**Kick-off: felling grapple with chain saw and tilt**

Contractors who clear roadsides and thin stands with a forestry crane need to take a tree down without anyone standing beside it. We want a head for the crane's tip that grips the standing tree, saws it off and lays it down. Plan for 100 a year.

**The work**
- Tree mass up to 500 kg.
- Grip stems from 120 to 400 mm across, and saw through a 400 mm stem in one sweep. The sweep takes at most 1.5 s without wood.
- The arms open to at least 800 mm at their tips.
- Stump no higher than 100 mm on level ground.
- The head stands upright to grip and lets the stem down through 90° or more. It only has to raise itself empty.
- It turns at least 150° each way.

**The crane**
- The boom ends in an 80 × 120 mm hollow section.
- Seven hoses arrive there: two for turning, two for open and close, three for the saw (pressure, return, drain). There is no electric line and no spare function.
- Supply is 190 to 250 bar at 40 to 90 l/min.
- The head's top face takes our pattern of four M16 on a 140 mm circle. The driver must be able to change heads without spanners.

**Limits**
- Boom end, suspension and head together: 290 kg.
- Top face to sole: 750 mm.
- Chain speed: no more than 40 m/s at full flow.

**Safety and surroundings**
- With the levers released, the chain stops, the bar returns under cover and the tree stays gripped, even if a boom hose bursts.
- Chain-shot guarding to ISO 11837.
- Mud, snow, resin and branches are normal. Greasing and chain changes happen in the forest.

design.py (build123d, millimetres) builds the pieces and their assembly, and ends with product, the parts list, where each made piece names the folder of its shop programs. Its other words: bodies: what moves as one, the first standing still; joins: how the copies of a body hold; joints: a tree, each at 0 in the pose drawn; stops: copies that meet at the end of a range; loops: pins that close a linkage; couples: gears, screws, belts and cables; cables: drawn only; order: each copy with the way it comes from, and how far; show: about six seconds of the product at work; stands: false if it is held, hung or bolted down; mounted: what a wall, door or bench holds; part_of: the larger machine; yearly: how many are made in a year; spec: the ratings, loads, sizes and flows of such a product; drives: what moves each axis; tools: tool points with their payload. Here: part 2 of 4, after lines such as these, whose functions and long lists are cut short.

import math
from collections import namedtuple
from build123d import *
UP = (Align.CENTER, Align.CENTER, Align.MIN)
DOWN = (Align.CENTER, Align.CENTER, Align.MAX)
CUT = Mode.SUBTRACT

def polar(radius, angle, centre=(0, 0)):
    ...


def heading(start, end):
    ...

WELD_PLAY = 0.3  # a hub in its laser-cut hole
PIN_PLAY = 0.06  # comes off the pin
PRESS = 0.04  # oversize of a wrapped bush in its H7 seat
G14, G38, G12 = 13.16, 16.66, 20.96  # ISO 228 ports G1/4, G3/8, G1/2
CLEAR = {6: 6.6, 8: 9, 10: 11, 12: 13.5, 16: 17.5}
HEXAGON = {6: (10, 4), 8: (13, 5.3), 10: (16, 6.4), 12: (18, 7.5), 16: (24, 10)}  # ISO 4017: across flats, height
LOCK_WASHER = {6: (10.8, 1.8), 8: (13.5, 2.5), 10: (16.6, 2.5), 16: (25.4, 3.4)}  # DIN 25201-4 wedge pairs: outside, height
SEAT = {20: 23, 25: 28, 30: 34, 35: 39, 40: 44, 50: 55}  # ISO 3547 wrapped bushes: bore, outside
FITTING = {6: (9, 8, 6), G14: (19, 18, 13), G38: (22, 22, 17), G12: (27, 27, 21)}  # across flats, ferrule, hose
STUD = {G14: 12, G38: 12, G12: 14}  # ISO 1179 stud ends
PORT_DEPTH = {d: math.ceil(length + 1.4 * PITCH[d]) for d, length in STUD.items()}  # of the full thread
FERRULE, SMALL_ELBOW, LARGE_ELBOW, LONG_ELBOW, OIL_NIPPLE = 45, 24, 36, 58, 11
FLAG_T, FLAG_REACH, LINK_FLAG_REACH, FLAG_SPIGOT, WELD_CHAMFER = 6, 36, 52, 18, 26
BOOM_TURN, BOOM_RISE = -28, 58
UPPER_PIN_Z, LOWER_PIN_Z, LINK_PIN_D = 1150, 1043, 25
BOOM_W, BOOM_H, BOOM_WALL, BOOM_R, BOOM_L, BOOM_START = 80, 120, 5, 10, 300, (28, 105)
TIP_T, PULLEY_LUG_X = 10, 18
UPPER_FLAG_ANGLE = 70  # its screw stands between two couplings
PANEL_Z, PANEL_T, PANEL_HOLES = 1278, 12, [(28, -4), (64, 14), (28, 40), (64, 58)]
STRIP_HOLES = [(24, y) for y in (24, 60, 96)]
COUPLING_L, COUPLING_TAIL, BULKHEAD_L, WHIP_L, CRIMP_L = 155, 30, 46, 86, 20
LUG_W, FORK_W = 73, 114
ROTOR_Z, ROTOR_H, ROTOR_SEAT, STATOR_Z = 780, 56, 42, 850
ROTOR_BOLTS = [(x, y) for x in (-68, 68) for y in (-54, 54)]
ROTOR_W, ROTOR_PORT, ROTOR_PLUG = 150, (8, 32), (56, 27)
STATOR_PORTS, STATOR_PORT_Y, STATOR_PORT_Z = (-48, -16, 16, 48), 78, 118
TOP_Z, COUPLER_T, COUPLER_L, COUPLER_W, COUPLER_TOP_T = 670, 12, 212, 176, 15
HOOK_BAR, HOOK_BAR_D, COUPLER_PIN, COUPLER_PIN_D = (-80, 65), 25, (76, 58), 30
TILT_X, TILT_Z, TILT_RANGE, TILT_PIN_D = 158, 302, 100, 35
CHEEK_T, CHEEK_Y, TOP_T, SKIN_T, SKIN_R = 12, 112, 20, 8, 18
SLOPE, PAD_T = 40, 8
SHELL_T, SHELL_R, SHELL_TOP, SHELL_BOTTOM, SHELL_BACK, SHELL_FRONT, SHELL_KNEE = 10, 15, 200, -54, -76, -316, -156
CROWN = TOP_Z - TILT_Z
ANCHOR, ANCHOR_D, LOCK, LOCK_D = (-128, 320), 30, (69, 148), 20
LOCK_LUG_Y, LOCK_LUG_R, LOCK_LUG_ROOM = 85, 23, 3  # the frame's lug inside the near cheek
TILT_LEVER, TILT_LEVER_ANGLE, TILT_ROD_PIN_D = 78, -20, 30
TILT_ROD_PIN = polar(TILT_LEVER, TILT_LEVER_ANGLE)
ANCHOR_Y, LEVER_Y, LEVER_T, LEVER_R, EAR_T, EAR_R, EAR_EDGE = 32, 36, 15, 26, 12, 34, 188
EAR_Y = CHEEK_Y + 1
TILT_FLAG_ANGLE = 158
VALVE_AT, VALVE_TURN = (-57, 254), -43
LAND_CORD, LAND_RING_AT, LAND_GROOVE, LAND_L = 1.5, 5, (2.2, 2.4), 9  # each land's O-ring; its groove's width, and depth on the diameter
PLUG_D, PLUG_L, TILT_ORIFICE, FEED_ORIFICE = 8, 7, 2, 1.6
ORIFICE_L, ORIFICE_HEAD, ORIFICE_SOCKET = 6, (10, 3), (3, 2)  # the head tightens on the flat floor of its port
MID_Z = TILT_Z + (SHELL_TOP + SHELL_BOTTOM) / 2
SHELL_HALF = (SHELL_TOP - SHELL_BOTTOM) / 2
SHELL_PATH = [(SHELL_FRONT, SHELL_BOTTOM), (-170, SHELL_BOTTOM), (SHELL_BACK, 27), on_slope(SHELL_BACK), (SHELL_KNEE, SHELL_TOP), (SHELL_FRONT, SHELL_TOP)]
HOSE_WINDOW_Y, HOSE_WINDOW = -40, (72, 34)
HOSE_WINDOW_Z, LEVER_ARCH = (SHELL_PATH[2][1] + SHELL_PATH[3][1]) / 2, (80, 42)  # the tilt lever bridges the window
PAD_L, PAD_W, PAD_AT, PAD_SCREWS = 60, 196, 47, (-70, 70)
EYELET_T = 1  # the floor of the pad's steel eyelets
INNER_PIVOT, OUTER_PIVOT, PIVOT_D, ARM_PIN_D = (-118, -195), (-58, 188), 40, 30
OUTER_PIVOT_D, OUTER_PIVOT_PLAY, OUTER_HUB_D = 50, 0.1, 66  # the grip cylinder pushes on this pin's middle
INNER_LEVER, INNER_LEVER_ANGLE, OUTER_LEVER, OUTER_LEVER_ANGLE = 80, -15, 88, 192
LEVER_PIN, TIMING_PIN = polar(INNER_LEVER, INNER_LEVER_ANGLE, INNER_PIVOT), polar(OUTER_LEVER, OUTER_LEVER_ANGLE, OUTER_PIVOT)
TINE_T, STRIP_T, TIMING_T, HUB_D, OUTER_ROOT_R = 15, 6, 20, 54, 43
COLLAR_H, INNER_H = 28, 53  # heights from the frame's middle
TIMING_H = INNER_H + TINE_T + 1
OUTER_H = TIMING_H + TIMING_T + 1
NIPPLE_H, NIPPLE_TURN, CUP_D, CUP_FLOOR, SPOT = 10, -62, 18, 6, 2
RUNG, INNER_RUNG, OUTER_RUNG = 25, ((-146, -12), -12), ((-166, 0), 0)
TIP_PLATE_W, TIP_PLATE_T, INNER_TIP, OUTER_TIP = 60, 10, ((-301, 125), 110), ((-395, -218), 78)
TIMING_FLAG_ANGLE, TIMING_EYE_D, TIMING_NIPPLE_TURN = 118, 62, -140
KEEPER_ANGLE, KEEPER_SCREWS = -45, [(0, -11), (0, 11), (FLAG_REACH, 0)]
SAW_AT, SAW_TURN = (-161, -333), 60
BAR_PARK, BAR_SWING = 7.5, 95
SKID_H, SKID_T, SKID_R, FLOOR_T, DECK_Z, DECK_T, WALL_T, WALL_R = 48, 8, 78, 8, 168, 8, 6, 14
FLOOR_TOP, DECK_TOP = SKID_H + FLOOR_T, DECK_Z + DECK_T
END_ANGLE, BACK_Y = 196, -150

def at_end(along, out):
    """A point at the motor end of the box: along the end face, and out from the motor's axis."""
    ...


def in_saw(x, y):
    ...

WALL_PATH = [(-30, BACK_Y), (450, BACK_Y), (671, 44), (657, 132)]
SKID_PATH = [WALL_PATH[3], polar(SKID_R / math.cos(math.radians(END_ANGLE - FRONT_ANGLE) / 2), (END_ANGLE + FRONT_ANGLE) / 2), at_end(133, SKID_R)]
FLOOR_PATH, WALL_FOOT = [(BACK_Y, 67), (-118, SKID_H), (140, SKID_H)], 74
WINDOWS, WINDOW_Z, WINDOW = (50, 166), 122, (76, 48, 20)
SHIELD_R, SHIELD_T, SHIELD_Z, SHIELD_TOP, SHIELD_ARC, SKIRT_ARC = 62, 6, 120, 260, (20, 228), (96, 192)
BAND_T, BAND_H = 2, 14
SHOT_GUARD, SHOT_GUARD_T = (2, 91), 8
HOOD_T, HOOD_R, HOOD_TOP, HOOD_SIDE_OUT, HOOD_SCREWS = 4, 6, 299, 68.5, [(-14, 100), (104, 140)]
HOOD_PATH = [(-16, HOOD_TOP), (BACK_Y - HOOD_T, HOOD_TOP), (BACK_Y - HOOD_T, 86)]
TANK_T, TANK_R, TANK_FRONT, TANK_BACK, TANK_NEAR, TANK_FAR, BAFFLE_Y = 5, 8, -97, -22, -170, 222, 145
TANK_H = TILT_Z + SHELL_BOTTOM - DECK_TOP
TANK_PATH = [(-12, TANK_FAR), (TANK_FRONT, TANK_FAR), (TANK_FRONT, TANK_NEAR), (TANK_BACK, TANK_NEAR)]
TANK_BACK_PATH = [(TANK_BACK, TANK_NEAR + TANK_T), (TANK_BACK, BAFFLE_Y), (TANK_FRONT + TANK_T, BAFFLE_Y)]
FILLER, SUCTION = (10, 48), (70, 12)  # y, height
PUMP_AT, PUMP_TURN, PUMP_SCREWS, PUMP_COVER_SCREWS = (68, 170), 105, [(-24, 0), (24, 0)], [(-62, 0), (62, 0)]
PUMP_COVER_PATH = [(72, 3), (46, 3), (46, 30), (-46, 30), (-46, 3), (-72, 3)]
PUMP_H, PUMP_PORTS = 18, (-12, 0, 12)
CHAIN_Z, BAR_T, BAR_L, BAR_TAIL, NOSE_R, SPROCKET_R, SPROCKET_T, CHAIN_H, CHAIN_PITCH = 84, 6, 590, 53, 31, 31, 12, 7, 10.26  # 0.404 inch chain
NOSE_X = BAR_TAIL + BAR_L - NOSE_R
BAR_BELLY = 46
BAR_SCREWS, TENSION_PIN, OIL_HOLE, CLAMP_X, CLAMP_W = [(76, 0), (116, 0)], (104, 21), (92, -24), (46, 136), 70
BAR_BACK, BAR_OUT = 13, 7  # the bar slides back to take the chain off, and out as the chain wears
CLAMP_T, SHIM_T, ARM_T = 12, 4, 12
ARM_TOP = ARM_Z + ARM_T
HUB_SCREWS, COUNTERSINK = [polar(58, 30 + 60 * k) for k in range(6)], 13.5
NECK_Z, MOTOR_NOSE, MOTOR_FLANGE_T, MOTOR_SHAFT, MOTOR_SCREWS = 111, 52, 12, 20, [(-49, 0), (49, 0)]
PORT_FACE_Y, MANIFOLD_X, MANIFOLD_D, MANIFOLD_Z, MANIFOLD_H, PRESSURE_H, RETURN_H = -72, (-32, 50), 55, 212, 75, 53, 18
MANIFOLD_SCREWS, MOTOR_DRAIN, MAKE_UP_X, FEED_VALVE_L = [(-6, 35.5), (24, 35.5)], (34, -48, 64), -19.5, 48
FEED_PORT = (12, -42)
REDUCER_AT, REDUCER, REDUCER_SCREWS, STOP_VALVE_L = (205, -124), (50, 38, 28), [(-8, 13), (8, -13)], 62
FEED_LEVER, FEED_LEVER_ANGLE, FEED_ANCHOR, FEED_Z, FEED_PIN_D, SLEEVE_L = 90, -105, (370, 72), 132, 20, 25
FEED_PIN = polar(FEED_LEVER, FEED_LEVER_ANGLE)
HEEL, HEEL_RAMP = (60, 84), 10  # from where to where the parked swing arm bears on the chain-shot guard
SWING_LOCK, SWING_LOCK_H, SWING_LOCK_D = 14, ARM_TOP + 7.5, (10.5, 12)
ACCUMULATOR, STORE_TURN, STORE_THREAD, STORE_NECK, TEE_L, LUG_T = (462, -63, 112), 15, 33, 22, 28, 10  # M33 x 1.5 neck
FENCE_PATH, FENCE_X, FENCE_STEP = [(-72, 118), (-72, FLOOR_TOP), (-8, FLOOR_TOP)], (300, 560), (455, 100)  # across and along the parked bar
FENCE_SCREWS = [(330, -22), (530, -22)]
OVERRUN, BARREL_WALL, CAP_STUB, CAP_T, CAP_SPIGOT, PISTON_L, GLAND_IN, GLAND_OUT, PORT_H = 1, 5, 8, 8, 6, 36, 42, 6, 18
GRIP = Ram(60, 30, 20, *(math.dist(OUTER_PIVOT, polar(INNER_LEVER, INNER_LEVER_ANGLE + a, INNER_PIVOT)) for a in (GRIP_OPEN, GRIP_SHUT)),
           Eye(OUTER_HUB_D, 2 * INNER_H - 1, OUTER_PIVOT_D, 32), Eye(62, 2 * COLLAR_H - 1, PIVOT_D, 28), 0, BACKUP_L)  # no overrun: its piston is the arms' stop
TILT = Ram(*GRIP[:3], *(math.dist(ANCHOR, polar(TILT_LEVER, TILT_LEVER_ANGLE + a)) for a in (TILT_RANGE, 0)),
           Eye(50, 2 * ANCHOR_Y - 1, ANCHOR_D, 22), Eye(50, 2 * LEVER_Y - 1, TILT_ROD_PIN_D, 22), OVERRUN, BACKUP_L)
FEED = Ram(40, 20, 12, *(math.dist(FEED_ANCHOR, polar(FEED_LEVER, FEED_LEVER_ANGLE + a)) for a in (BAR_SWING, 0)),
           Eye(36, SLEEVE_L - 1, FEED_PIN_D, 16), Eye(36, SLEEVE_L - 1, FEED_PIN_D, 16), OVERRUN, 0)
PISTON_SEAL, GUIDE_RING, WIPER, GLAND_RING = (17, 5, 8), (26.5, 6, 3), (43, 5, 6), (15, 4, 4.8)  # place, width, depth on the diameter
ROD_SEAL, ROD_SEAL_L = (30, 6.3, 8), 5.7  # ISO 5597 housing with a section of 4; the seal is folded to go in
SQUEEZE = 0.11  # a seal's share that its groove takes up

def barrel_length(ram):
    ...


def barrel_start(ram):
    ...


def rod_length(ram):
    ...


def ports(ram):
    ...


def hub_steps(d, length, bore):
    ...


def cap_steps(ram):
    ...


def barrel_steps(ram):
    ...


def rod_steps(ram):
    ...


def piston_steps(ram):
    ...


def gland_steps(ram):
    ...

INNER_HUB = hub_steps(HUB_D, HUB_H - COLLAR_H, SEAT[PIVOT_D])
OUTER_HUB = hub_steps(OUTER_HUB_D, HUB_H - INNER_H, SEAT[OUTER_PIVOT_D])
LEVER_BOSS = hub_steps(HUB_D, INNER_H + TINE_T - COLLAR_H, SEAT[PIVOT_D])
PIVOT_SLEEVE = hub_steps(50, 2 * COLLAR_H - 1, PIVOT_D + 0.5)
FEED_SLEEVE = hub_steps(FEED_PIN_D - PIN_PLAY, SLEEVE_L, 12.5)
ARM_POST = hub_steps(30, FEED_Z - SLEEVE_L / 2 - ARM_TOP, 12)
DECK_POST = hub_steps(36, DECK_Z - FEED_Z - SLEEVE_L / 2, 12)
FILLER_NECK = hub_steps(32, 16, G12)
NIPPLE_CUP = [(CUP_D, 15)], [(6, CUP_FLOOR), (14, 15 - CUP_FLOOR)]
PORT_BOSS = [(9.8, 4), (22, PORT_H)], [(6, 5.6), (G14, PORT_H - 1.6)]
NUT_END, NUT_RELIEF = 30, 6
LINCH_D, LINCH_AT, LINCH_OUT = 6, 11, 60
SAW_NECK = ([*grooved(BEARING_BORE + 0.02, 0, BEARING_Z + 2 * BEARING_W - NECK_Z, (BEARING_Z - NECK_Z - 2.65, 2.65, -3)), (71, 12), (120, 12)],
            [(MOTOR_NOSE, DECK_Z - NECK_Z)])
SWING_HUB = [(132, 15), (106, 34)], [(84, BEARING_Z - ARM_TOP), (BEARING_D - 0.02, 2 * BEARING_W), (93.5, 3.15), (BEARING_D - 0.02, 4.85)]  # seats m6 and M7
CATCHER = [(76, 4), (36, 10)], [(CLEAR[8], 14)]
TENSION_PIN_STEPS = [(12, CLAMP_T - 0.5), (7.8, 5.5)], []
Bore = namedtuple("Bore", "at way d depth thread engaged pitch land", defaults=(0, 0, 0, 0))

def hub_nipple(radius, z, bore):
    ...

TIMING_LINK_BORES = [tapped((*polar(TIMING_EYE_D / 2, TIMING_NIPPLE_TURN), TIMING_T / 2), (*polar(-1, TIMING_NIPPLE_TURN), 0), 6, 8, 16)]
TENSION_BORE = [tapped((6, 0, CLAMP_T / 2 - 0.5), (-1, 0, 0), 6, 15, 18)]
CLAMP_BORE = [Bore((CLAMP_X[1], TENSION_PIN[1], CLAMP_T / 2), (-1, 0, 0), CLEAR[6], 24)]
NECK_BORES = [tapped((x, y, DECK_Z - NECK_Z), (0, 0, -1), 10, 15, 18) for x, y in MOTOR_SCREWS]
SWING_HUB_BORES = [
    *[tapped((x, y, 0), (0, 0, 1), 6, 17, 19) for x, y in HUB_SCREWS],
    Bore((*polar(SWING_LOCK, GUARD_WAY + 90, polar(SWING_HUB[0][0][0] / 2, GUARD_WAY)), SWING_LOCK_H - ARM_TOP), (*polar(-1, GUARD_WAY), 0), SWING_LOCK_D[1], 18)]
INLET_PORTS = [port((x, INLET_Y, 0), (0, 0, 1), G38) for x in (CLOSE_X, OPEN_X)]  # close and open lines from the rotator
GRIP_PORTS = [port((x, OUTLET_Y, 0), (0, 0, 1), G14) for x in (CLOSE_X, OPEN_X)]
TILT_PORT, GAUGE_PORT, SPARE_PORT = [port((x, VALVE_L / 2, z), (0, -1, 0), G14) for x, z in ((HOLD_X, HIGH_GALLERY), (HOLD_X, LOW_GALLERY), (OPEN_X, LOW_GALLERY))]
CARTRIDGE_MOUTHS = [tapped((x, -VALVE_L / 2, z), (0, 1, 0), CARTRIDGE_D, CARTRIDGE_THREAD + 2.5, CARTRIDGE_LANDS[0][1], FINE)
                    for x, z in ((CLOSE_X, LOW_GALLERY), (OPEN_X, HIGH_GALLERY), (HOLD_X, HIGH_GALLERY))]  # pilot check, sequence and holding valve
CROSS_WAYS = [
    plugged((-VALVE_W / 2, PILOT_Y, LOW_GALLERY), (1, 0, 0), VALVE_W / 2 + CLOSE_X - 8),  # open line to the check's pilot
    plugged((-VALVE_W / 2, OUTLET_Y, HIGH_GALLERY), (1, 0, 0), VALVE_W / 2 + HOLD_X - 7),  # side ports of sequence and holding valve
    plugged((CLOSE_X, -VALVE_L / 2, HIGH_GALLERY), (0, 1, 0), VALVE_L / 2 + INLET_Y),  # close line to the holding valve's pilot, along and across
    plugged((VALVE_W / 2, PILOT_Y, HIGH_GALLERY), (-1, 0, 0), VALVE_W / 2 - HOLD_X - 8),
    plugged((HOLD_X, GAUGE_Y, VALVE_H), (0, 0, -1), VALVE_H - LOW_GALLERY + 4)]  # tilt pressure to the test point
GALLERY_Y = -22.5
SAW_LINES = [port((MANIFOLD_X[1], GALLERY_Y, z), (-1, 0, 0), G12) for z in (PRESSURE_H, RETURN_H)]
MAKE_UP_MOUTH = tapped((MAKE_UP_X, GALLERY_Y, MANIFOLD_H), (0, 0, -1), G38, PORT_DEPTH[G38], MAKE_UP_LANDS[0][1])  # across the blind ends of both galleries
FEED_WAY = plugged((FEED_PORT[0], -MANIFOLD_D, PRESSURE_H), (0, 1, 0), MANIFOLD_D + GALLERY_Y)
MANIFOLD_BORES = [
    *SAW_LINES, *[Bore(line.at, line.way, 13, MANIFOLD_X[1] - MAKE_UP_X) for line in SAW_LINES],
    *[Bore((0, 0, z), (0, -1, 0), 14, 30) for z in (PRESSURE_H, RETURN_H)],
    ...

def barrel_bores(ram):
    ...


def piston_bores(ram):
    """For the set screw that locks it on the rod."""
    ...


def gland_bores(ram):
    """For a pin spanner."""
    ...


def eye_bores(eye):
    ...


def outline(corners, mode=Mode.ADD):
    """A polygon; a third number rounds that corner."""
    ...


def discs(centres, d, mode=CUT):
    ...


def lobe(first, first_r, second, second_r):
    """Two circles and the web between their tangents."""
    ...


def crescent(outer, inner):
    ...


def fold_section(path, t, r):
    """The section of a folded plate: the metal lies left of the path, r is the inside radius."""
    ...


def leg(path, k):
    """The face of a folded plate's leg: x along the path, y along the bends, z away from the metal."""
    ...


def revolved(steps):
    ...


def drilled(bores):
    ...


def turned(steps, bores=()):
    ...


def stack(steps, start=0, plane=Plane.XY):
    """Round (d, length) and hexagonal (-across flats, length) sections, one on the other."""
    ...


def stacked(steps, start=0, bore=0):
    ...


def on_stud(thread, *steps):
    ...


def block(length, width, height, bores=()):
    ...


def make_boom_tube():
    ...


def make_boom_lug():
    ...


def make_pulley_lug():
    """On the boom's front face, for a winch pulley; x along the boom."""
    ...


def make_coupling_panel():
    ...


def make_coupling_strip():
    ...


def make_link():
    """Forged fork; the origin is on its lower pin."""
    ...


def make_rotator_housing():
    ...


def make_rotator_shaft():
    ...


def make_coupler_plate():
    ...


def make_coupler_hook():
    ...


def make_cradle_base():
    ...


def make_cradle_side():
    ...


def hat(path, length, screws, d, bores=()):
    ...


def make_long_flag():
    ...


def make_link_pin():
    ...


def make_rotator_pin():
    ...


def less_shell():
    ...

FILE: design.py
def make_tilt_lever():  # it stands on the shell from the lower fold to the upper, and ends in toes that the weld runs round
    waist = (31, 18)
    with BuildPart() as piece:
        with BuildSketch() as shape:
            lobe((0, 0), 36, TILT_ROD_PIN, LEVER_R)
            outline([waist, (-34, 128, 20), (-82, 145), (-170, 40), (-170, -38), (-158, -52), (-88, -24, 150), polar(LEVER_R, 262, TILT_ROD_PIN)])
            fillet(shape.vertices().sort_by_distance((*waist, 0))[0], 60)
            less_shell()
            with Locations((SHELL_BACK, HOSE_WINDOW_Z)):
                SlotOverall(*LEVER_ARCH, mode=CUT)
            discs([(0, 0)], TILT_PIN_D)
            discs([TILT_ROD_PIN], TILT_ROD_PIN_D)
        extrude(amount=LEVER_T)
    return piece.part


def make_lock_lug():  # its hole meets the lock pin with the frame upright
    with BuildPart() as piece:
        with BuildSketch():
            lobe((SHELL_BACK - 30, 72), 36, LOCK, LOCK_LUG_R)
            less_shell()
            discs([LOCK], LOCK_D + 1)
        extrude(amount=EAR_T)
    return piece.part


def make_buffer_pad():
    with BuildPart() as piece:
        Box(PAD_L, PAD_W, PAD_T, align=UP)
        with Locations(*[(0, y, PAD_T) for y in PAD_SCREWS]):
            CounterBoreHole(CLEAR[6] / 2, 9, PAD_T - EYELET_T)
    return piece.part


# ---------------------------------------------------------------- arms
def make_inner_tine():
    lever = polar(INNER_LEVER, INNER_LEVER_ANGLE)
    with BuildPart() as piece:
        with BuildSketch():
            crescent([(-6, -33), (-248, 0), (-320, 165)], [(-6, 33), (-198, 42), (-306, 165)])
            lobe((0, 0), 37, lever, 36)
            discs([(0, 0), lever], HUB_D + WELD_PLAY)
        extrude(amount=TINE_T)
    return piece.part


def make_inner_strip():
    with BuildPart() as piece:
        with BuildSketch():
            crescent([(-42, -37), (-243, 6), (-301, 98)], [(-42, 14), (-203, 31), (-290, 102)])
        extrude(amount=STRIP_T)
    return piece.part


def outer_root():
    lobe((0, 0), OUTER_ROOT_R, polar(OUTER_LEVER, OUTER_LEVER_ANGLE), 30)
    discs([(0, 0)], OUTER_HUB_D + WELD_PLAY)
    discs([polar(OUTER_LEVER, OUTER_LEVER_ANGLE)], ARM_PIN_D)


def make_outer_tine():
    with BuildPart() as piece:
        with BuildSketch():
            crescent([(-130, 38), (-338, -58), (-408, -255)], [(-100, -36), (-295, -104), (-396, -255)])
            outline([(0, OUTER_ROOT_R), (-130, 38), (-100, -36), (0, 0)])
            outer_root()
        extrude(amount=TINE_T)
    return piece.part


def make_outer_strip():
    with BuildPart() as piece:
        with BuildSketch():
            crescent([(-128, 30), (-332, -63), (-398, -205)], [(-128, -28), (-303, -94), (-388, -208)])
        extrude(amount=STRIP_T)
    return piece.part


def make_lever_plate():
    end = OUTER_RUNG[0][0] + RUNG / 2
    with BuildPart() as piece:
        with BuildSketch():
            outline([(0, OUTER_ROOT_R), (-120, 32, 30), (end, RUNG / 2), (end, -RUNG / 2), (-100, -44), (0, 0)])
            outer_root()
            discs([polar(FLAG_REACH, TIMING_FLAG_ANGLE, polar(OUTER_LEVER, OUTER_LEVER_ANGLE))], 8)
        extrude(amount=TINE_T)
    return piece.part


def make_timing_link():  # cranked to pass the hubs at both ends of the stroke, and behind a thin stem
    length, crank, half = math.dist(LEVER_PIN, TIMING_PIN), 13, 13
    spine = [(0, 0), (45, -crank), (100, -crank), (length - 145, 0), (length - 94, crank), (length - 50, crank), (length, 0)]
    with BuildPart() as piece:
        with BuildSketch():
            outline([*[(x, y - half) for x, y in spine], *[(x, y + half) for x, y in spine[::-1]]])
            discs([(0, 0)], TIMING_EYE_D, Mode.ADD)
            discs([(length, 0)], HUB_D, Mode.ADD)
            discs([(0, 0)], PIVOT_D)
            discs([(length, 0)], SEAT[ARM_PIN_D])
            discs([polar(FLAG_REACH, -16)], 8)
        extrude(amount=TIMING_T)
        drilled(TIMING_LINK_BORES)
    return piece.part


def collar_bores(steps):
    return [Bore((HUB_D / 2, 0, NIPPLE_H), (-1, 0, 0), CUP_D, SPOT), Bore((HUB_D / 2, 0, NIPPLE_H), (-1, 0, 0), 4, (HUB_D - steps[1][0][0]) / 2 + 2)]


OUTER_HUB_BORES = hub_nipple(OUTER_HUB_D / 2, TINE_T + 11, SEAT[OUTER_PIVOT_D])


def make_inner_hub():
    return turned(INNER_HUB, collar_bores(INNER_HUB))


def make_lever_boss():
    return turned(LEVER_BOSS, collar_bores(LEVER_BOSS))


def make_outer_hub():
    return turned(OUTER_HUB, OUTER_HUB_BORES)


def make_pivot_sleeve():
    return turned(PIVOT_SLEEVE)


def make_nipple_cup():
    return turned(NIPPLE_CUP)


def make_inner_rung():
    return block(RUNG, RUNG, 2 * INNER_H)


def make_outer_rung():
    return block(RUNG, RUNG, 2 * OUTER_H)


def make_inner_tip_plate():
    return block(TIP_PLATE_W, TIP_PLATE_T, 2 * INNER_H)


def make_outer_tip_plate():
    return block(TIP_PLATE_W, TIP_PLATE_T, 2 * OUTER_H)


# ---------------------------------------------------------------- cylinders
def eye_steps(eye):
    return hub_steps(eye.d, eye.width, SEAT[eye.pin])


def cylinder_eye(eye):
    """The flat that is welded looks to -x, the nipple to +x."""
    with BuildPart() as piece:
        revolved(eye_steps(eye))
        split(bisect_by=Plane.YZ.offset(-eye.flat))
        drilled(eye_bores(eye))
    return piece.part


def make_grip_barrel():
    return turned(barrel_steps(GRIP), barrel_bores(GRIP))


def make_main_cap():
    return turned(cap_steps(GRIP))


def make_main_gland():
    return turned(gland_steps(GRIP), gland_bores(GRIP))


def make_main_piston():
    return turned(piston_steps(GRIP), piston_bores(GRIP))


def make_grip_rod():
    return turned(rod_steps(GRIP))


def make_grip_base_eye():
    return cylinder_eye(GRIP.base)


def make_grip_rod_eye():
    return cylinder_eye(GRIP.eye)


def make_tilt_barrel():
    return turned(barrel_steps(TILT), barrel_bores(TILT))


def make_tilt_rod():
    return turned(rod_steps(TILT))


def make_tilt_base_eye():
    return cylinder_eye(TILT.base)


def make_tilt_rod_eye():
    return cylinder_eye(TILT.eye)


def make_feed_barrel():
    return turned(barrel_steps(FEED), barrel_bores(FEED))


def make_feed_cap():
    return turned(cap_steps(FEED))


def make_feed_gland():
    return turned(gland_steps(FEED), gland_bores(FEED))


def make_feed_piston():
    return turned(piston_steps(FEED), piston_bores(FEED))


def make_feed_rod():
    return turned(rod_steps(FEED))


def make_feed_eye():
    return cylinder_eye(FEED.eye)


def make_port_boss():
    return turned(PORT_BOSS)


# ---------------------------------------------------------------- saw box
WALL_CORNERS = [WALL_PATH[0], *[(*corner, WALL_R + WALL_T) for corner in WALL_PATH[1:3]], WALL_PATH[3]]
PUMP_IN_SAW = Location(in_saw(*PUMP_AT), PUMP_TURN - SAW_TURN)
FEED_SLOT, FEED_WINDOW, OIL_WAY, OIL_WAY_D = (303, -29), (80, 30), (76, 34), 14


def make_saw_deck():
    with BuildPart() as piece:
        with BuildSketch():
            outline([*WALL_CORNERS, in_saw(*TANK_PATH[0]), (*in_saw(*TANK_PATH[1]), TANK_R + TANK_T), in_saw(TANK_FRONT, -82), (-3, 70), (-3, 0),
                     at_end(SHOT_GUARD[0], SKID_R), at_end(SHOT_GUARD[1], SKID_R), at_end(SHOT_GUARD[1], SKID_R - 7)])
            Circle(SHIELD_R - WELD_PLAY / 2)
            discs([(0, 0)], MOTOR_NOSE + 0.5)
            discs(MOTOR_SCREWS, CLEAR[10])
            discs([FEED_PIN, in_saw(*OUTER_PIVOT)], 30)  # for a driver and a drift
            discs([OIL_WAY], OIL_WAY_D)
            with Locations(FEED_SLOT):
                SlotOverall(*FEED_WINDOW, mode=CUT)
            with Locations(PUMP_IN_SAW):
                discs(PUMP_SCREWS + PUMP_COVER_SCREWS, 6)
            with Locations(REDUCER_AT):
                discs(REDUCER_SCREWS, 6)
        extrude(amount=DECK_T)
    return piece.part


def make_saw_floor():
    """Its back edge is folded up to the wall; its z runs along the box's back."""
    with BuildPart() as piece:
        with BuildSketch():
            fold_section(FLOOR_PATH, FLOOR_T, SKIN_R)
        extrude(amount=WALL_PATH[2][0], both=True)
        with BuildSketch(Plane.ZX):
            corner = at_end(SHOT_GUARD[1], SKID_R)
            outline([(-38, BACK_Y - 1), (440, BACK_Y - 1), (440, -104, 4), polar(66.4, heading(*WALL_PATH[1:3]), WALL_PATH[1]), *WALL_CORNERS[2:], (*SKID_PATH[1], SKID_R),
                     corner, (-38, corner[1])])
            discs([(0, 0)], 96)
            discs([FEED_ANCHOR], 30)  # for a driver
            with Locations(Rot(0, 0, BAR_PARK)):
                discs(FENCE_SCREWS, CLEAR[8])
            with Locations(polar(96, BAR_PARK)):
                SlotOverall(76, 34, rotation=BAR_PARK, mode=CUT)  # at the bar's screws
        extrude(amount=DECK_Z, mode=Mode.INTERSECT)
    return piece.part


def make_saw_wall():
    with BuildPart() as piece:
        with BuildSketch():
            fold_section(WALL_PATH, WALL_T, WALL_R)
        extrude(amount=DECK_Z - FLOOR_TOP)
        with BuildSketch(Plane.XZ.offset(-BACK_Y)):
            with Locations(*[(x, WINDOW_Z - FLOOR_TOP) for x in WINDOWS]):
                RectangleRounded(*WINDOW)
            discs([(x, z - FLOOR_TOP) for x, z in HOOD_SCREWS], 10.5, Mode.ADD)
        extrude(amount=-WALL_T, mode=CUT)
        foot, length = WALL_FOOT - FLOOR_TOP, math.dist(*WALL_PATH[:2])
        with BuildSketch(leg(WALL_PATH, 0)):
            Rectangle(length, foot, align=Align.MIN)
        with BuildSketch(leg(WALL_PATH, 1)):
            outline([(0, 0), (66, 0), (26, foot), (0, foot)])
        extrude(amount=-2 * WALL_T, mode=CUT)
    return piece.part


def make_skid():
    with BuildPart() as piece:
        with BuildSketch():
            fold_section(SKID_PATH, SKID_T, SKID_R - SKID_T)
        extrude(amount=SKID_H)
        chamfer(piece.edges().group_by(Axis.Z)[0].sort_by(SortBy.LENGTH)[:2].sort_by(Axis.X)[0], 36)
        with BuildSketch(leg(SKID_PATH, 0)):
            outline([(0, 0), (320, 0), (14, 28), (0, 40)])
        extrude(amount=-SKID_T, mode=CUT)
    return piece.part


def make_motor_shield():
    with BuildPart() as piece:
        for (start, end), bottom in ((SHIELD_ARC, DECK_TOP), (SKIRT_ARC, SHIELD_Z)):
            with BuildSketch(Plane.XZ.rotated((0, 0, start))):
                with Locations((SHIELD_R, bottom - SHIELD_Z)):
                    Rectangle(SHIELD_T, SHIELD_TOP - bottom, align=Align.MIN)
            revolve(axis=Axis.Z, revolution_arc=end - start)
    return piece.part


def make_shield_band():
    with BuildPart() as piece:
        with BuildSketch(Plane.XZ.rotated((0, 0, SKIRT_ARC[0]))):
            with Locations((SHIELD_R + SHIELD_T, 0)):
                Rectangle(BAND_T, BAND_H, align=Align.MIN)
        revolve(axis=Axis.Z, revolution_arc=SKIRT_ARC[1] - SKIRT_ARC[0])
    return piece.part


def make_chain_fence():  # keeps a thrown chain off the accumulator and its fittings
    """Its z runs along the parked bar."""
    (back, top), (step, low) = FENCE_PATH[0], FENCE_STEP
    with BuildPart() as piece:
        with BuildSketch(Plane.XY.offset(FENCE_X[0])):
            fold_section(FENCE_PATH, WALL_T, WALL_R)
        extrude(amount=FENCE_X[1] - FENCE_X[0])
        with BuildSketch(Plane.ZY.offset(-back)):
            outline([(step, top), (step + top - low, low), (FENCE_X[1], low), (FENCE_X[1], top)])
        extrude(amount=-WALL_T, mode=CUT)
        drilled([Bore((y, FLOOR_TOP, x), (0, 1, 0), 8, WALL_T) for x, y in FENCE_SCREWS])
    return piece.part


def make_chain_shot_guard():
    lock = SWING_LOCK - sum(SHOT_GUARD) / 2, SWING_LOCK_H - (FLOOR_TOP + DECK_Z) / 2, 0
    return block(SHOT_GUARD[1] - SHOT_GUARD[0], DECK_Z - FLOOR_TOP, SHOT_GUARD_T, [Bore(lock, (0, 0, 1), SWING_LOCK_D[0], SHOT_GUARD_T)])


def make_saw_stay():
    with BuildPart() as piece:
        with BuildSketch():
            outline([(0, 0), (150, 0), (150, TANK_H), (0, TANK_H)])
        extrude(amount=WALL_T)
    return piece.part


def make_hood():
    """Top and back in one; its z runs along the box's back."""
    back, foot, near, far = -HOOD_PATH[1][0], HOOD_PATH[2][1], -33, 98
    with BuildPart() as piece:
        with BuildSketch(Plane.XY.offset(-72)):
            fold_section(HOOD_PATH, HOOD_T, HOOD_R)
        extrude(amount=192)
        with BuildSketch(Plane.XZ.offset(-HOOD_TOP)):
            outline([(-back, near), (12 - back, near), (-16, -70), (-16, -80), (-back, -80)])
        extrude(amount=HOOD_TOP, mode=CUT)
        with BuildSketch(Plane.XZ.offset(-HOOD_TOP)):
            outline([(-back, far), (-110, far), (-32, 62), (-16, 36), (-16, 130), (-back, 130)])
        extrude(amount=HOOD_TOP - HOOD_SCREWS[1][1] - 16, mode=CUT)
        with BuildSketch(Plane.ZY.offset(back)):
            outline([(far - 8, foot), (130, foot), (130, 170), (far, 170), (far, 156), (118, 152, 8), (118, 128, 8), (far, 112), (far, foot + 8)])
            with Locations((WINDOWS[0], WINDOW_Z)):
                RectangleRounded(*WINDOW)
            discs(HOOD_SCREWS, CLEAR[8], Mode.ADD)
        extrude(amount=-HOOD_T, mode=CUT)
    return piece.part


def make_hood_side():
    top = HOOD_TOP - HOOD_T - DECK_TOP
    with BuildPart() as piece:
        with BuildSketch():
            outline([(33, 5), (135, 5), (135, top, HOOD_R + 1), (33, top)])
        extrude(amount=HOOD_T)
    return piece.part


def make_tank_front():
    with BuildPart() as piece:
        with BuildSketch():
            fold_section(TANK_PATH, TANK_T, TANK_R)
        extrude(amount=TANK_H)
    return piece.part


def make_tank_back():
    with BuildPart() as piece:
        with BuildSketch():
            fold_section(TANK_BACK_PATH, TANK_T, TANK_R)
        extrude(amount=TANK_H)
        drilled([Bore((TANK_BACK, *at), (-1, 0, 0), d, TANK_T) for at, d in ((FILLER, 18), (SUCTION, 6))])
    return piece.part


def make_filler_neck():
    return turned(FILLER_NECK)


def make_pump_cover():
    return hat(PUMP_COVER_PATH, 92, PUMP_COVER_SCREWS, 6, [Bore((0, PUMP_H, 0), (0, 1, 0), 13, PUMP_H)])


def make_accumulator_lug():
    with BuildPart() as piece:
        with BuildSketch():
            outline([(-28, DECK_Z - ACCUMULATOR[2]), (-28, -28, 24), (28, -28, 24), (28, DECK_Z - ACCUMULATOR[2])])
            discs([(0, 0)], STORE_THREAD + 0.6)
        extrude(amount=LUG_T)
    return piece.part


# ---------------------------------------------------------------- saw unit
def make_saw_neck():
    return turned(SAW_NECK, NECK_BORES)


def make_swing_hub():
    return turned(SWING_HUB, SWING_HUB_BORES)


def make_swing_arm():
    (start, end), guard = HEEL, SKID_R - SHOT_GUARD_T
    with BuildPart() as piece:
        with BuildSketch():
            lobe((0, 0), 66, polar(FEED_LEVER, FEED_LEVER_ANGLE - BAR_PARK), 20)
            with Locations(Rot(0, 0, -BAR_PARK)):
                outline([at_end(start - HEEL_RAMP, guard - HEEL_RAMP), at_end(start, guard), at_end(end, guard), at_end(end, guard - HEEL_RAMP)])
            outline([(0, -CLAMP_W / 2), (CLAMP_X[1], -CLAMP_W / 2, 8), (CLAMP_X[1], CLAMP_W / 2, 8), (0, CLAMP_W / 2)])
            discs([(0, 0)], 84)
            discs(BAR_SCREWS, 12)
            discs([OIL_HOLE], 6)
        extrude(amount=ARM_T)
        with Locations(*[Plane((x, y, 0), z_dir=(0, 0, -1)) for x, y in HUB_SCREWS]):
            CounterSinkHole(CLEAR[6] / 2, COUNTERSINK / 2, counter_sink_angle=90)
    return piece.part


def clamp_outline():
    with Locations((sum(CLAMP_X) / 2, 0)):
        RectangleRounded(CLAMP_X[1] - CLAMP_X[0], CLAMP_W, 6)
    discs(BAR_SCREWS, CLEAR[12])


def bar_travel(at, width):
    with Locations((at[0] + (BAR_OUT - BAR_BACK) / 2, at[1])):
        SlotCenterToCenter(BAR_BACK + BAR_OUT, width, mode=CUT)


def make_bar_shim():
    with BuildPart() as piece:
        with BuildSketch():
            clamp_outline()
            bar_travel(OIL_HOLE, 5)
        extrude(amount=SHIM_T)
    return piece.part


def make_bar_clamp():
    with BuildPart() as piece:
        with BuildSketch():
            clamp_outline()
            bar_travel(TENSION_PIN, 12.6)
        extrude(amount=CLAMP_T)
        drilled(CLAMP_BORE)
    return piece.part


def make_tension_pin():
    return turned(TENSION_PIN_STEPS, TENSION_BORE)


def make_chain_catcher():
    return turned(CATCHER)


def make_feed_sleeve():
    return turned(FEED_SLEEVE)


def make_arm_post():
    return turned(ARM_POST)


def make_deck_post():
    return turned(DECK_POST)


def make_saw_manifold():
    """The origin is on the face that meets the motor, under its ports."""
    with BuildPart() as piece:
        with Locations((sum(MANIFOLD_X) / 2, -MANIFOLD_D / 2)):
            Box(MANIFOLD_X[1] - MANIFOLD_X[0], MANIFOLD_D, MANIFOLD_H, align=UP)
        drilled(MANIFOLD_BORES)
    return piece.part


def make_motor_case():
    """Bent-axis saw motor with a long nose; the origin is under its flange."""
    low = MANIFOLD_Z - DECK_TOP
    with BuildPart() as piece:
        stack([(MOTOR_NOSE - 0.05, DECK_TOP - ARM_TOP)], ARM_TOP - DECK_TOP)
        with BuildSketch():
            for screw in MOTOR_SCREWS:
                lobe((0, 0), 44, screw, 11)
            discs(MOTOR_SCREWS, CLEAR[10])
        extrude(amount=MOTOR_FLANGE_T)
        with BuildSketch(Plane.YZ):
            outline([(34, MOTOR_FLANGE_T), (34, 62, 20), (-32, low + MANIFOLD_H, 20), (PORT_FACE_Y, low + MANIFOLD_H), (PORT_FACE_Y, low), (-50, low), (-34, MOTOR_FLANGE_T)])
        extrude(amount=34, both=True)
        drilled([Bore((0, 0, ARM_TOP - DECK_TOP), (0, 0, 1), 30, 60), Bore(MOTOR_DRAIN, (-1, 0, 0), G14, PORT_DEPTH[G14]),
                 *[Bore((x, PORT_FACE_Y, low + z), (0, 1, 0), 8, 18) for x, z in MANIFOLD_SCREWS],
                 *[Bore((0, PORT_FACE_Y, low + z), (0, 1, 0), 14, 12) for z in (PRESSURE_H, RETURN_H)]])
    return piece.part


def make_motor_shaft():
    """The origin is in the chain's plane."""
    with BuildPart() as piece:
        stack([(MOTOR_SHAFT, SPROCKET_T - 0.5), (29.9, ARM_TOP + 60 - CHAIN_Z - SPROCKET_T / 2)], 0.5 - SPROCKET_T / 2)
        with Locations((MOTOR_SHAFT / 2, 0, 0)):
            Box(6, 5.97, SPROCKET_T, mode=CUT)  # DIN 6885 keyway 6 P9
        drilled([Bore((0, 0, 0.5 - SPROCKET_T / 2), (0, 0, 1), 8, 20)])
    return piece.part


def make_sprocket():
    with BuildPart() as piece:
        Cylinder(SPROCKET_R, SPROCKET_T)
        with PolarLocations(SPROCKET_R, 10):
            Box(14, 12, 2.4, mode=CUT)  # pockets for the drive links
        Hole(MOTOR_SHAFT / 2)
        with Locations((MOTOR_SHAFT / 2, 0, 0)):
            Box(6.2, 6, SPROCKET_T, mode=CUT)
    return piece.part


def chain_track(out):
    """The chain's way round sprocket and nose, so far outside the bar's rails."""
    radius = ((NOSE_X / 2) ** 2 + (BAR_BELLY - NOSE_R) ** 2) / (2 * (BAR_BELLY - NOSE_R))
    lean, r = math.degrees(math.asin(NOSE_X / 2 / radius)), NOSE_R + out
    with BuildSketch() as shape:
        with BuildLine():
            nose = ThreePointArc(*[polar(r, a, (NOSE_X, 0)) for a in (lean - 90, 0, 90 - lean)])
            tail = ThreePointArc(*[polar(r, a) for a in (90 + lean, 180, 270 - lean)])
            ThreePointArc(nose @ 1, (NOSE_X / 2, BAR_BELLY + out), tail @ 0)
            ThreePointArc(tail @ 1, (NOSE_X / 2, -BAR_BELLY - out), nose @ 0)
        make_face()
    return shape.sketch


def make_guide_bar():
    with BuildPart() as piece:
        with BuildSketch():
            add(chain_track(-0.1))
            Rectangle(2 * BAR_TAIL, 4 * BAR_BELLY, mode=CUT)
            with Locations((BAR_TAIL, 0)):
                SlotCenterToCenter(2 * (BAR_SCREWS[1][0] + BAR_BACK - BAR_TAIL), 12.2, mode=CUT)
            discs([TENSION_PIN], 8)
            discs([OIL_HOLE], 4)
        extrude(amount=BAR_T / 2, both=True)
        with BuildSketch():
            discs([(NOSE_X, 0)], 2 * NOSE_R + 2, Mode.ADD)
            discs([(NOSE_X, 0)], 24)
        extrude(amount=1.1, both=True, mode=CUT)
    return piece.part


def make_nose_wheel():
    return stacked([(2 * NOSE_R, 2)], -1, 24.1)


def make_saw_chain():
    rim = chain_track(CHAIN_H - 3).face().outer_wire()
    cutters = round(rim.length / CHAIN_PITCH / 8) * 2
    with BuildPart() as piece:
        with BuildSketch():
            add(chain_track(CHAIN_H - 2))
            add(chain_track(0), mode=CUT)
        extrude(amount=2.5, both=True)
        for first, side in enumerate((4.2, -4.2)):
            with BuildSketch():
                with Locations(*[Plane(rim @ (k / cutters), x_dir=rim % (k / cutters), z_dir=(0, 0, 1)) for k in range(first, cutters, 2)]):
                    Polygon((-7, 1), (-7, -3), (7, -5), (4, 1), align=None)
            extrude(amount=side)
    return piece.part


def make_accumulator():
    with BuildPart() as piece:
        stack([(106, 110)], -122)
        fillet(piece.edges().filter_by(GeomType.CIRCLE), 44)
        stack([(16, 6)], -128)
        stack([(-41, 24), (STORE_THREAD, STORE_NECK)], -24)
        drilled([Bore((0, 0, STORE_NECK), (0, 0, -1), G12, PORT_DEPTH[G12])])
    return piece.part


def make_charging_tee():
    with BuildPart() as piece:
        on_stud(G12, (-27, TEE_L))
        stack([(-17, 12), (16, 18)], 10, Plane((0, 0, TEE_L / 2), z_dir=(1, 0, 0)))
        drilled([Bore((0, 0, TEE_L), (0, 0, -1), d, depth) for d, depth in ((G14, PORT_DEPTH[G14]), (8, TEE_L + STUD[G12]))])
    return piece.part


def make_feed_valve():
    with BuildPart() as piece:
        on_stud(G12, (-27, FEED_VALVE_L))
        drilled([Bore((0, 0, FEED_VALVE_L), (0, 0, -1), G12, PORT_DEPTH[G12])])
    return piece.part


def make_reducing_valve():
    length, _, height = REDUCER
    with BuildPart() as piece:
        Box(*REDUCER, align=UP)
        stack([(-13, 6), (8, 6)], height)
        drilled([*[Bore((x, y, 0), (0, 0, 1), CLEAR[6], height) for x, y in REDUCER_SCREWS],
                 *[Bore((end * length / 2, 0, height / 2), (-end, 0, 0), G14, PORT_DEPTH[G14]) for end in (-1, 1)]])
    return piece.part


def make_stop_valve():
    with BuildPart() as piece:
        on_stud(G14, (-19, STOP_VALVE_L))
        stack([(-17, 18), (8, 6), (24, 14)], 0, Plane((0, 0, 36), z_dir=(1, 0, 0)))
        drilled([Bore((0, 0, STOP_VALVE_L), (0, 0, -1), G14, PORT_DEPTH[G14])])
    return piece.part


def make_oil_pump():
    """The screw that sets its stroke stands through the cover."""
    with BuildPart() as piece:
        Box(62, 36, PUMP_H, align=UP)
        stack([(6, 15), (-10, 4)], PUMP_H)
        drilled([*[Bore((x, y, 0), (0, 0, 1), CLEAR[6], PUMP_H) for x, y in PUMP_SCREWS], *[Bore((x, 18, PUMP_H / 2), (0, -1, 0), 6, 8) for x in PUMP_PORTS]])
    return piece.part


# ---------------------------------------------------------------- standard parts
def make_hex_screw(d, length):
    return stacked([(d, length), (-HEXAGON[d][0], HEXAGON[d][1])], -length)

def make_locked_screw(d, length):
    """The origin is under its captive washer."""
    outside, height = LOCK_WASHER[d]
    return stacked([(d, length - height), (outside, height), (-HEXAGON[d][0], HEXAGON[d][1])], height - length)


def make_cap_screw(d, length):
    with BuildPart() as piece:
        stack([(d, length), (HEXAGON[d][0], d)], -length)
        with BuildSketch(Plane.XY.offset(d)):
            RegularPolygon({6: 5, 8: 6, 10: 8, 12: 10}[d] / 2, 6, major_radius=False)
        extrude(amount=-0.55 * d, mode=CUT)
    return piece.part


def make_sunk_screw(d, length):
    with BuildPart() as piece:
        Cylinder(d / 2, length, align=DOWN)
        Cone(d / 2, 1.12 * d, 0.62 * d, align=DOWN)
        with BuildSketch():
            RegularPolygon(2, 6, major_radius=False)
        extrude(amount=-2.6, mode=CUT)
    return piece.part


def make_feed_orifice():
    flats, depth = ORIFICE_SOCKET
    with BuildPart() as piece:
        stack([(6, ORIFICE_L), ORIFICE_HEAD], -ORIFICE_L)
        with BuildSketch(Plane.XY.offset(ORIFICE_HEAD[1])):
            RegularPolygon(flats / 2, 6, major_radius=False)
        extrude(amount=-depth, mode=CUT)
        Hole(FEED_ORIFICE / 2)
    return piece.part


def make_ring(bore, outside, width):
    return stacked([(outside, width)], bore=bore)


def make_circlip(bore, outside, width, gap=10):
    with BuildPart() as piece:
        with BuildSketch():
            Circle(outside / 2)
            Circle(bore / 2, mode=CUT)
            with Locations((bore / 2, 0)):
                Rectangle(bore / 2, gap, mode=CUT)
        extrude(amount=width)
    return piece.part


def make_o_ring(bore, cord):
    with BuildPart() as piece:
        Torus((bore + cord) / 2, cord / 2)
    return piece.part


def make_cartridge(thread, engaged, lands, *head):
    """The origin is under its head, which seals on the block's face."""
    width, depth = LAND_GROOVE
    steps, reached = [(thread, engaged)], engaged
    for d, start, _ in lands:
        steps += [(d - 2, start - reached), (d - 0.04, LAND_RING_AT - width / 2), (d - depth, width), (d - 0.04, LAND_L - LAND_RING_AT - width / 2)]
        reached = start + LAND_L
    return stacked([*steps[::-1], *head], -reached)


def make_land_ring(d):
    return make_o_ring(d - 2.5, LAND_CORD)


def make_edge_guard(length, width, t):
    """A rubber channel round a slot in a plate."""
    with BuildPart() as piece:
        for start, height, lip in ((-2, 2, 3), (0, t, 0), (t, 2, 3)):
            with BuildSketch(Plane.XY.offset(start)):
                SlotOverall(length + lip, width + lip)
                SlotOverall(length - 4, width - 4, mode=CUT)
            extrude(amount=height)
    return piece.part


def make_linch_pin():
    with BuildPart() as piece:
        stack([(LINCH_D, 42), (9, 8)], -26, Plane.YZ)
        with Locations(Location((20, 0, 0), (0, -28, 0)) * Pos(-20, 0)):
            Torus(20, 1.7)
    return piece.part


def make_hose_end(thread):
    flats, ferrule, hose = FITTING[thread]
    if thread == 6:
        return stacked([(thread, 5), (-flats, 5), (ferrule, OIL_NIPPLE - 5)], -5, 3)
    return stacked([(thread, STUD[thread]), (-flats, 12), (hose - 2, 4), (ferrule, FERRULE - 16)], -STUD[thread], hose - 8)


def make_hose_elbow(thread, rise):
    flats, ferrule, hose = FITTING[thread]
    with BuildPart() as piece:
        on_stud(thread, (-flats, min(rise - 14, 22)))
        with BuildLine(Plane.XZ) as way:
            FilletPolyline((0, 8), (0, rise), (18, rise), radius=12)
        with BuildSketch(Plane.XY.offset(8)):
            Circle(hose / 2 - 1)
        sweep(path=way.line)
        stack([(ferrule, FERRULE - 17)], 17, Plane((0, 0, rise), z_dir=(1, 0, 0)))
        with BuildLine(Plane.XZ) as passage:
            FilletPolyline((0, -STUD[thread]), (0, rise), (FERRULE, rise), radius=12)
        with BuildSketch(Plane.XY.offset(-STUD[thread])):
            Circle(hose / 2 - 3.5)
        sweep(path=passage.line, mode=CUT)
        drilled([Bore((FERRULE, 0, rise), (-1, 0, 0), hose, CRIMP_L)])
    return piece.part


def make_quick_coupling(start, socket):
    """Both halves, plugged together; the first carries a G1/2 stud or a ferrule."""
    with BuildPart() as piece:
        stack([start, (-27, 14), (28, 34), (33, 22), (22, 8), (-27, 26), (20, 5), (-24, 12), (23, COUPLING_L - 121)], -start[1])
        Hole(4.5)
        drilled([Bore((0, 0, -start[1]), (0, 0, 1), socket, CRIMP_L)])
    return piece.part


# ---------------------------------------------------------------- places
def spot(at, z_way, x_way):
    return Location(Plane(at, x_dir=x_way, z_dir=z_way))


def plan(at, z, angle=0):
    return Location((*at, z), (0, 0, angle))


def side(y, at=(0, 0), angle=0):
    """On a plane across the tilt axis, z toward -y."""
    return Location((TILT_X, y, TILT_Z), (90, 0, 0)) * plan(at, 0, angle)


def outward(y, at=(0, 0), angle=0):
    return [side(-y, at, angle), side(y, at, angle) * FLIP]


def sides(y, t):
    return [side(-y), side(y + t)]


def ends(at, h, angle=0):
    return [plan(at, MID_Z + h, angle), plan(at, MID_Z - h, angle) * FLIP]


def layers(at, h, t, angle=0):
    return [plan(at, MID_Z + h, angle), plan(at, MID_Z - h - t, angle)]


def up(z):
    return Pos(0, 0, z)


def mouth(bore, angle=0):
    """On a drilling's mouth, z outward."""
    return spot(bore.at, -Vector(bore.way), (0, 0, 1) if bore.way[0] else (1, 0, 0)) * Rot(0, 0, angle)


def radial(radius, z, angle=0):
    return spot((radius, 0, z), (1, 0, 0), (0, 0, 1)) * Rot(0, 0, angle)


Places = namedtuple("Places", "axis base cap barrel gland piston rod eye ports")


def ram_places(ram, start, end, pin_way):
    along = Vector(end) - Vector(start)
    axis = spot(start, along, Vector(pin_way).cross(along))
    barrel, shoulder = axis * up(barrel_start(ram)), along.length - ram.eye.flat - rod_length(ram)
    return Places(axis, axis * spot((0, -ram.base.width / 2, 0), (0, 1, 0), (0, 0, -1)), axis * up(ram.base.flat), barrel,
                  barrel * up(barrel_length(ram) - GLAND_IN), axis * up(shoulder - PISTON_L), axis * up(shoulder - PISTON_L),
                  axis * spot((0, -ram.eye.width / 2, along.length), (0, 1, 0), (0, 0, 1)),
                  [barrel * radial(ram.bore / 2 + BARREL_WALL + PORT_H, z) for z in ports(ram)])


FLIP = Rot(180, 0, 0)
BOOM, SAW = Rot(0, 0, BOOM_TURN), plan(SAW_AT, 0, SAW_TURN)
BAR, END, MANIFOLD = SAW * Rot(0, 0, BAR_PARK), SAW * Rot(0, 0, END_ANGLE + 90) * Rot(90, 0, 0), SAW * Pos(0, PORT_FACE_Y, MANIFOLD_Z)
VALVE, PUMP = side(-CHEEK_Y, VALVE_AT, VALVE_TURN), plan(PUMP_AT, DECK_TOP, PUMP_TURN)
PAD = side(0, polar(PAD_AT, -SLOPE, SHELL_PATH[4]), -SLOPE) * Rot(-90, 0, 0)
STORE = SAW * spot(ACCUMULATOR, (*polar(1, STORE_TURN), 0), (*polar(1, STORE_TURN + 90), 0))
TIMING_ANGLE = heading(LEVER_PIN, TIMING_PIN)
AT_GRIP = ram_places(GRIP, (*OUTER_PIVOT, MID_Z), (*LEVER_PIN, MID_Z), (0, 0, 1))
AT_TILT = ram_places(TILT, side(0, ANCHOR).position, side(0, TILT_ROD_PIN).position, (0, -1, 0))
AT_FEED = ram_places(FEED, (SAW * plan(FEED_ANCHOR, FEED_Z)).position, (SAW * plan(FEED_PIN, FEED_Z)).position, (0, 0, 1))
AT_MAIN = AT_GRIP, AT_TILT
PANEL_X = BOOM_W / 2 + TIP_T
COUPLINGS = [BOOM * Pos(way * (PANEL_X + x), y, PANEL_Z) * FLIP for way, holes in ((1, PANEL_HOLES), (-1, STRIP_HOLES)) for x, y in holes]
LINK_PINS = [BOOM * spot((PANEL_X, 0, UPPER_PIN_Z), (1, 0, 0), (0, *polar(1, UPPER_FLAG_ANGLE))), BOOM * spot((0, -FORK_W / 2, LOWER_PIN_Z), (0, -1, 0), (0, 0, 1))]
AT_ANCHOR = side(CHEEK_Y, ANCHOR, 180) * FLIP
AT_HEAD_BLOCK = AT_ANCHOR * Pos(0, 0, FLAG_T)
FLAGS = [*outward(EAR_Y + EAR_T, angle=TILT_FLAG_ANGLE), plan(INNER_PIVOT, MID_Z + SHELL_HALF), plan(LEVER_PIN, MID_Z + TIMING_H + TIMING_T, TIMING_ANGLE - 16),
         *[place * FLIP for place in ends(TIMING_PIN, INNER_H, TIMING_FLAG_ANGLE)]]
KEEPER, END_WASHER = ends(OUTER_PIVOT, SHELL_HALF, KEEPER_ANGLE)[1], ends(LEVER_PIN, TIMING_H + TIMING_T)[1]
COLLARS = [*ends(INNER_PIVOT, COLLAR_H, NIPPLE_TURN), *ends(LEVER_PIN, COLLAR_H, NIPPLE_TURN)]
CUPS = [place * radial(HUB_D / 2 - SPOT, NIPPLE_H) for place in COLLARS]
OUTER_HUBS = ends(OUTER_PIVOT, INNER_H, 20)
LOCKING_PINS = [side(-COUPLER_W / 2 - COUPLER_T - 16, (COUPLER_PIN[0] - TILT_X, COUPLER_PIN[1] + CROWN), 70) * FLIP, side(-CHEEK_Y - 16, LOCK) * FLIP]
STATOR_ELBOWS = [BOOM * spot((x, STATOR_PORT_Y, STATOR_Z + STATOR_PORT_Z), (0, 1, 0), (0, 0, -1)) for x in STATOR_PORTS]
ROTOR_ELBOWS = [spot((ROTOR_PORT[0], way * ROTOR_W / 2, ROTOR_Z + ROTOR_PORT[1]), (0, way, 0), (8, 0, -5)) for way in (-1, 1)]
WHIPS = [elbow * radial(FERRULE - CRIMP_L, LONG_ELBOW) for elbow in ROTOR_ELBOWS]
LINE_COUPLINGS = [whip * up(WHIP_L - CRIMP_L + COUPLING_TAIL) for whip in WHIPS]
INLETS = [VALVE * mouth(bore, -90) for bore in INLET_PORTS]
OUTLETS = [VALVE * mouth(bore, turn) for bore, turn in zip(GRIP_PORTS, (5, 32))]
TILT_OUTLET = VALVE * spot(TILT_PORT.at, (0, 1, 0), (0, 0, -1))
CARTRIDGES, MAKE_UP = [VALVE * mouth(bore) for bore in CARTRIDGE_MOUTHS], MANIFOLD * mouth(MAKE_UP_MOUTH)
PLUGS = [*[VALVE * mouth(bore) for bore in CROSS_WAYS], MANIFOLD * mouth(FEED_WAY)]
AT_FEED_VALVE = MANIFOLD * mouth(SAW_LINES[1], 30)
SAW_PORTS = [MANIFOLD * mouth(SAW_LINES[0], 30), AT_FEED_VALVE * up(FEED_VALVE_L)]
FEED_OUTLET = MANIFOLD * plan(FEED_PORT, 0, -7) * FLIP
AT_REDUCER = SAW * plan(REDUCER_AT, DECK_TOP)
REDUCER_INLET, AT_STOP_VALVE = [AT_REDUCER * Rot(0, 0, turn) * radial(REDUCER[0] / 2, REDUCER[2] / 2) for turn in (180, 0)]
DRAIN = SAW * up(DECK_TOP) * spot(MOTOR_DRAIN, (1, 0, 0), (0, 0, 1))
SMALL_ELBOWS = [AT_GRIP.ports[0] * Rot(0, 0, 22), AT_FEED.ports[0] * Rot(0, 0, 180), AT_FEED.ports[1] * Rot(0, 0, 200), FEED_OUTLET, STORE * up(STORE_NECK + TEE_L)]
SMALL_ENDS = [AT_GRIP.ports[1], AT_TILT.ports[0], DRAIN, REDUCER_INLET, AT_STOP_VALVE * up(STOP_VALVE_L)]
OIL_ENDS = [*[PUMP * spot((x, 18, PUMP_H / 2), (0, 1, 0), (0, 0, 1)) for x in PUMP_PORTS],
            BAR * plan(OIL_HOLE, ARM_TOP), MANIFOLD * Pos(0, GALLERY_Y) * FLIP]
AT_FILLER, AT_SUCTION = [Pos(0, y, DECK_TOP) * radial(TANK_BACK, height) for y, height in (FILLER, SUCTION)]
AT_WINDOW = spot((TILT_X + SHELL_BACK, HOSE_WINDOW_Y, TILT_Z + HOSE_WINDOW_Z), (-1, 0, 0), (0, 1, 0))
FEED_SCREWS = [SAW * plan(FEED_ANCHOR, FEED_Z - SLEEVE_L / 2) * FLIP, SAW * plan(FEED_PIN, FEED_Z + SLEEVE_L / 2)]
CLAMP_Z = CHAIN_Z - BAR_T / 2 - CLAMP_T
CATCHER_Z = CHAIN_Z - SPROCKET_T / 2 - CATCHER[1][0][1]
TIMING_LINKS = layers(LEVER_PIN, TIMING_H, TIMING_T, TIMING_ANGLE)
BOOM_TUBE = BOOM * spot((0, BOOM_START[0], UPPER_PIN_Z + BOOM_START[1]), (0, *polar(1, BOOM_RISE)), (1, 0, 0))
PIN_NUT = LINK_PINS[1] * up(-FORK_W - 0.5) * FLIP
LONG_BUSH_L, BUSH_L, MID_BUSH_L, SHORT_BUSH_L = 50, 40, 30, 20
LINK_BUSHES = [pin * up(-middle) * turn * up(width / 2 - MID_BUSH_L) for pin, middle, width in zip(LINK_PINS, (PANEL_X, FORK_W / 2), (BOOM_W - 1, LUG_W))
               for turn in (Location(), FLIP)]


def make_bush(d, length=BUSH_L):
    return make_ring(d, SEAT[d] + PRESS, length)


def make_piston_seal(ram):
    return make_ring(ram.bore - PISTON_SEAL[2], ram.bore + SQUEEZE * PISTON_SEAL[2], PISTON_SEAL[1])


def make_guide_ring(ram):
    return make_circlip(ram.bore - GUIDE_RING[2], ram.bore, GUIDE_RING[1], 2)


def make_backup_ring(ram):
    return make_circlip(ram.bore - GLAND_RING[2], ram.bore, ram.backup, 0.2)


def make_rod_seal(ram):
    return make_ring(ram.rod - PIN_PLAY - SQUEEZE * ROD_SEAL[2], ram.rod + ROD_SEAL[2], ROD_SEAL_L)


def make_wiper(ram):
    return make_ring(ram.rod - PIN_PLAY, ram.rod + (1 + SQUEEZE) * WIPER[2], WIPER[1])


if __name__ == "__main__":
    assembly = Compound(children=[
        BOOM_TUBE * make_boom_tube(),  # Boom tube-1
        *[BOOM_TUBE * spot((x, -BOOM_H / 2, 0), (1, 0, 0), (0, 0, 1)) * make_pulley_lug() for x in (PULLEY_LUG_X, -PULLEY_LUG_X - TIP_T)],  # Pulley lug
        *[BOOM * spot((x, 0, UPPER_PIN_Z), (1, 0, 0), (0, 1, 0)) * make_boom_lug() for x in (BOOM_W / 2, -PANEL_X)],  # Boom lug
        BOOM * Pos(PANEL_X, 0, PANEL_Z) * make_coupling_panel(),  # Coupling panel-1
        BOOM * Location((-PANEL_X, 0, PANEL_Z + PANEL_T), (0, 180, 0)) * make_coupling_strip(),  # Coupling strip-1
        *[place * make_quick_coupling((G12, BULKHEAD_L), 12) for place in COUPLINGS],  # Boom coupling
        *[place * stacked([(-27, 8)], -PANEL_T - 8, G12) for place in COUPLINGS],  # Bulkhead nut
        BOOM * up(LOWER_PIN_Z) * make_link(),  # Link-1
        LINK_PINS[0] * up(-FORK_W) * make_link_pin(),  # Link pin-1
        PIN_NUT * up(NUT_END) * FLIP * make_rotator_pin(),  # Rotator pin-1
        PIN_NUT * make_ring(21, 60, 4),  # Pin washer-1
        PIN_NUT * up(4) * stacked([(-30, 18), (29, 4.8)], bore=20),  # Pin nut-1
        *[place * make_bush(LINK_PIN_D, MID_BUSH_L) for place in LINK_BUSHES],  # Bush 25
        *[place * make_long_flag() for place in (*LINK_PINS, AT_ANCHOR)],  # Long flag
        BOOM * up(STATOR_Z) * make_rotator_housing(),  # Rotator housing-1
        up(ROTOR_Z) * make_rotator_shaft(),  # Rotator shaft-1
        up(ROTOR_Z - COUPLER_TOP_T) * make_coupler_plate(),  # Coupler plate-1
        *[Location((0, y, TOP_Z), (90, 0, 0)) * make_coupler_hook() for y in (COUPLER_T + 1 - COUPLER_W / 2, COUPLER_W / 2 - 1)],  # Coupler hook
        *[plan(at, ROTOR_Z - COUPLER_TOP_T) * FLIP * make_hex_screw(16, 80) for at in ROTOR_BOLTS],  # Rotator bolt
        *[plan(at, ROTOR_Z + ROTOR_SEAT) * stacked([(-24, 14.8), (23, 4.3)], bore=16) for at in ROTOR_BOLTS],  # Rotator nut
        up(TOP_Z) * make_cradle_base(),  # Cradle base-1
        *[Location((0, y, TOP_Z), (90, 0, 0)) * make_cradle_side() for y in (-COUPLER_W / 2, COUPLER_W / 2 + COUPLER_T)],  # Cradle side
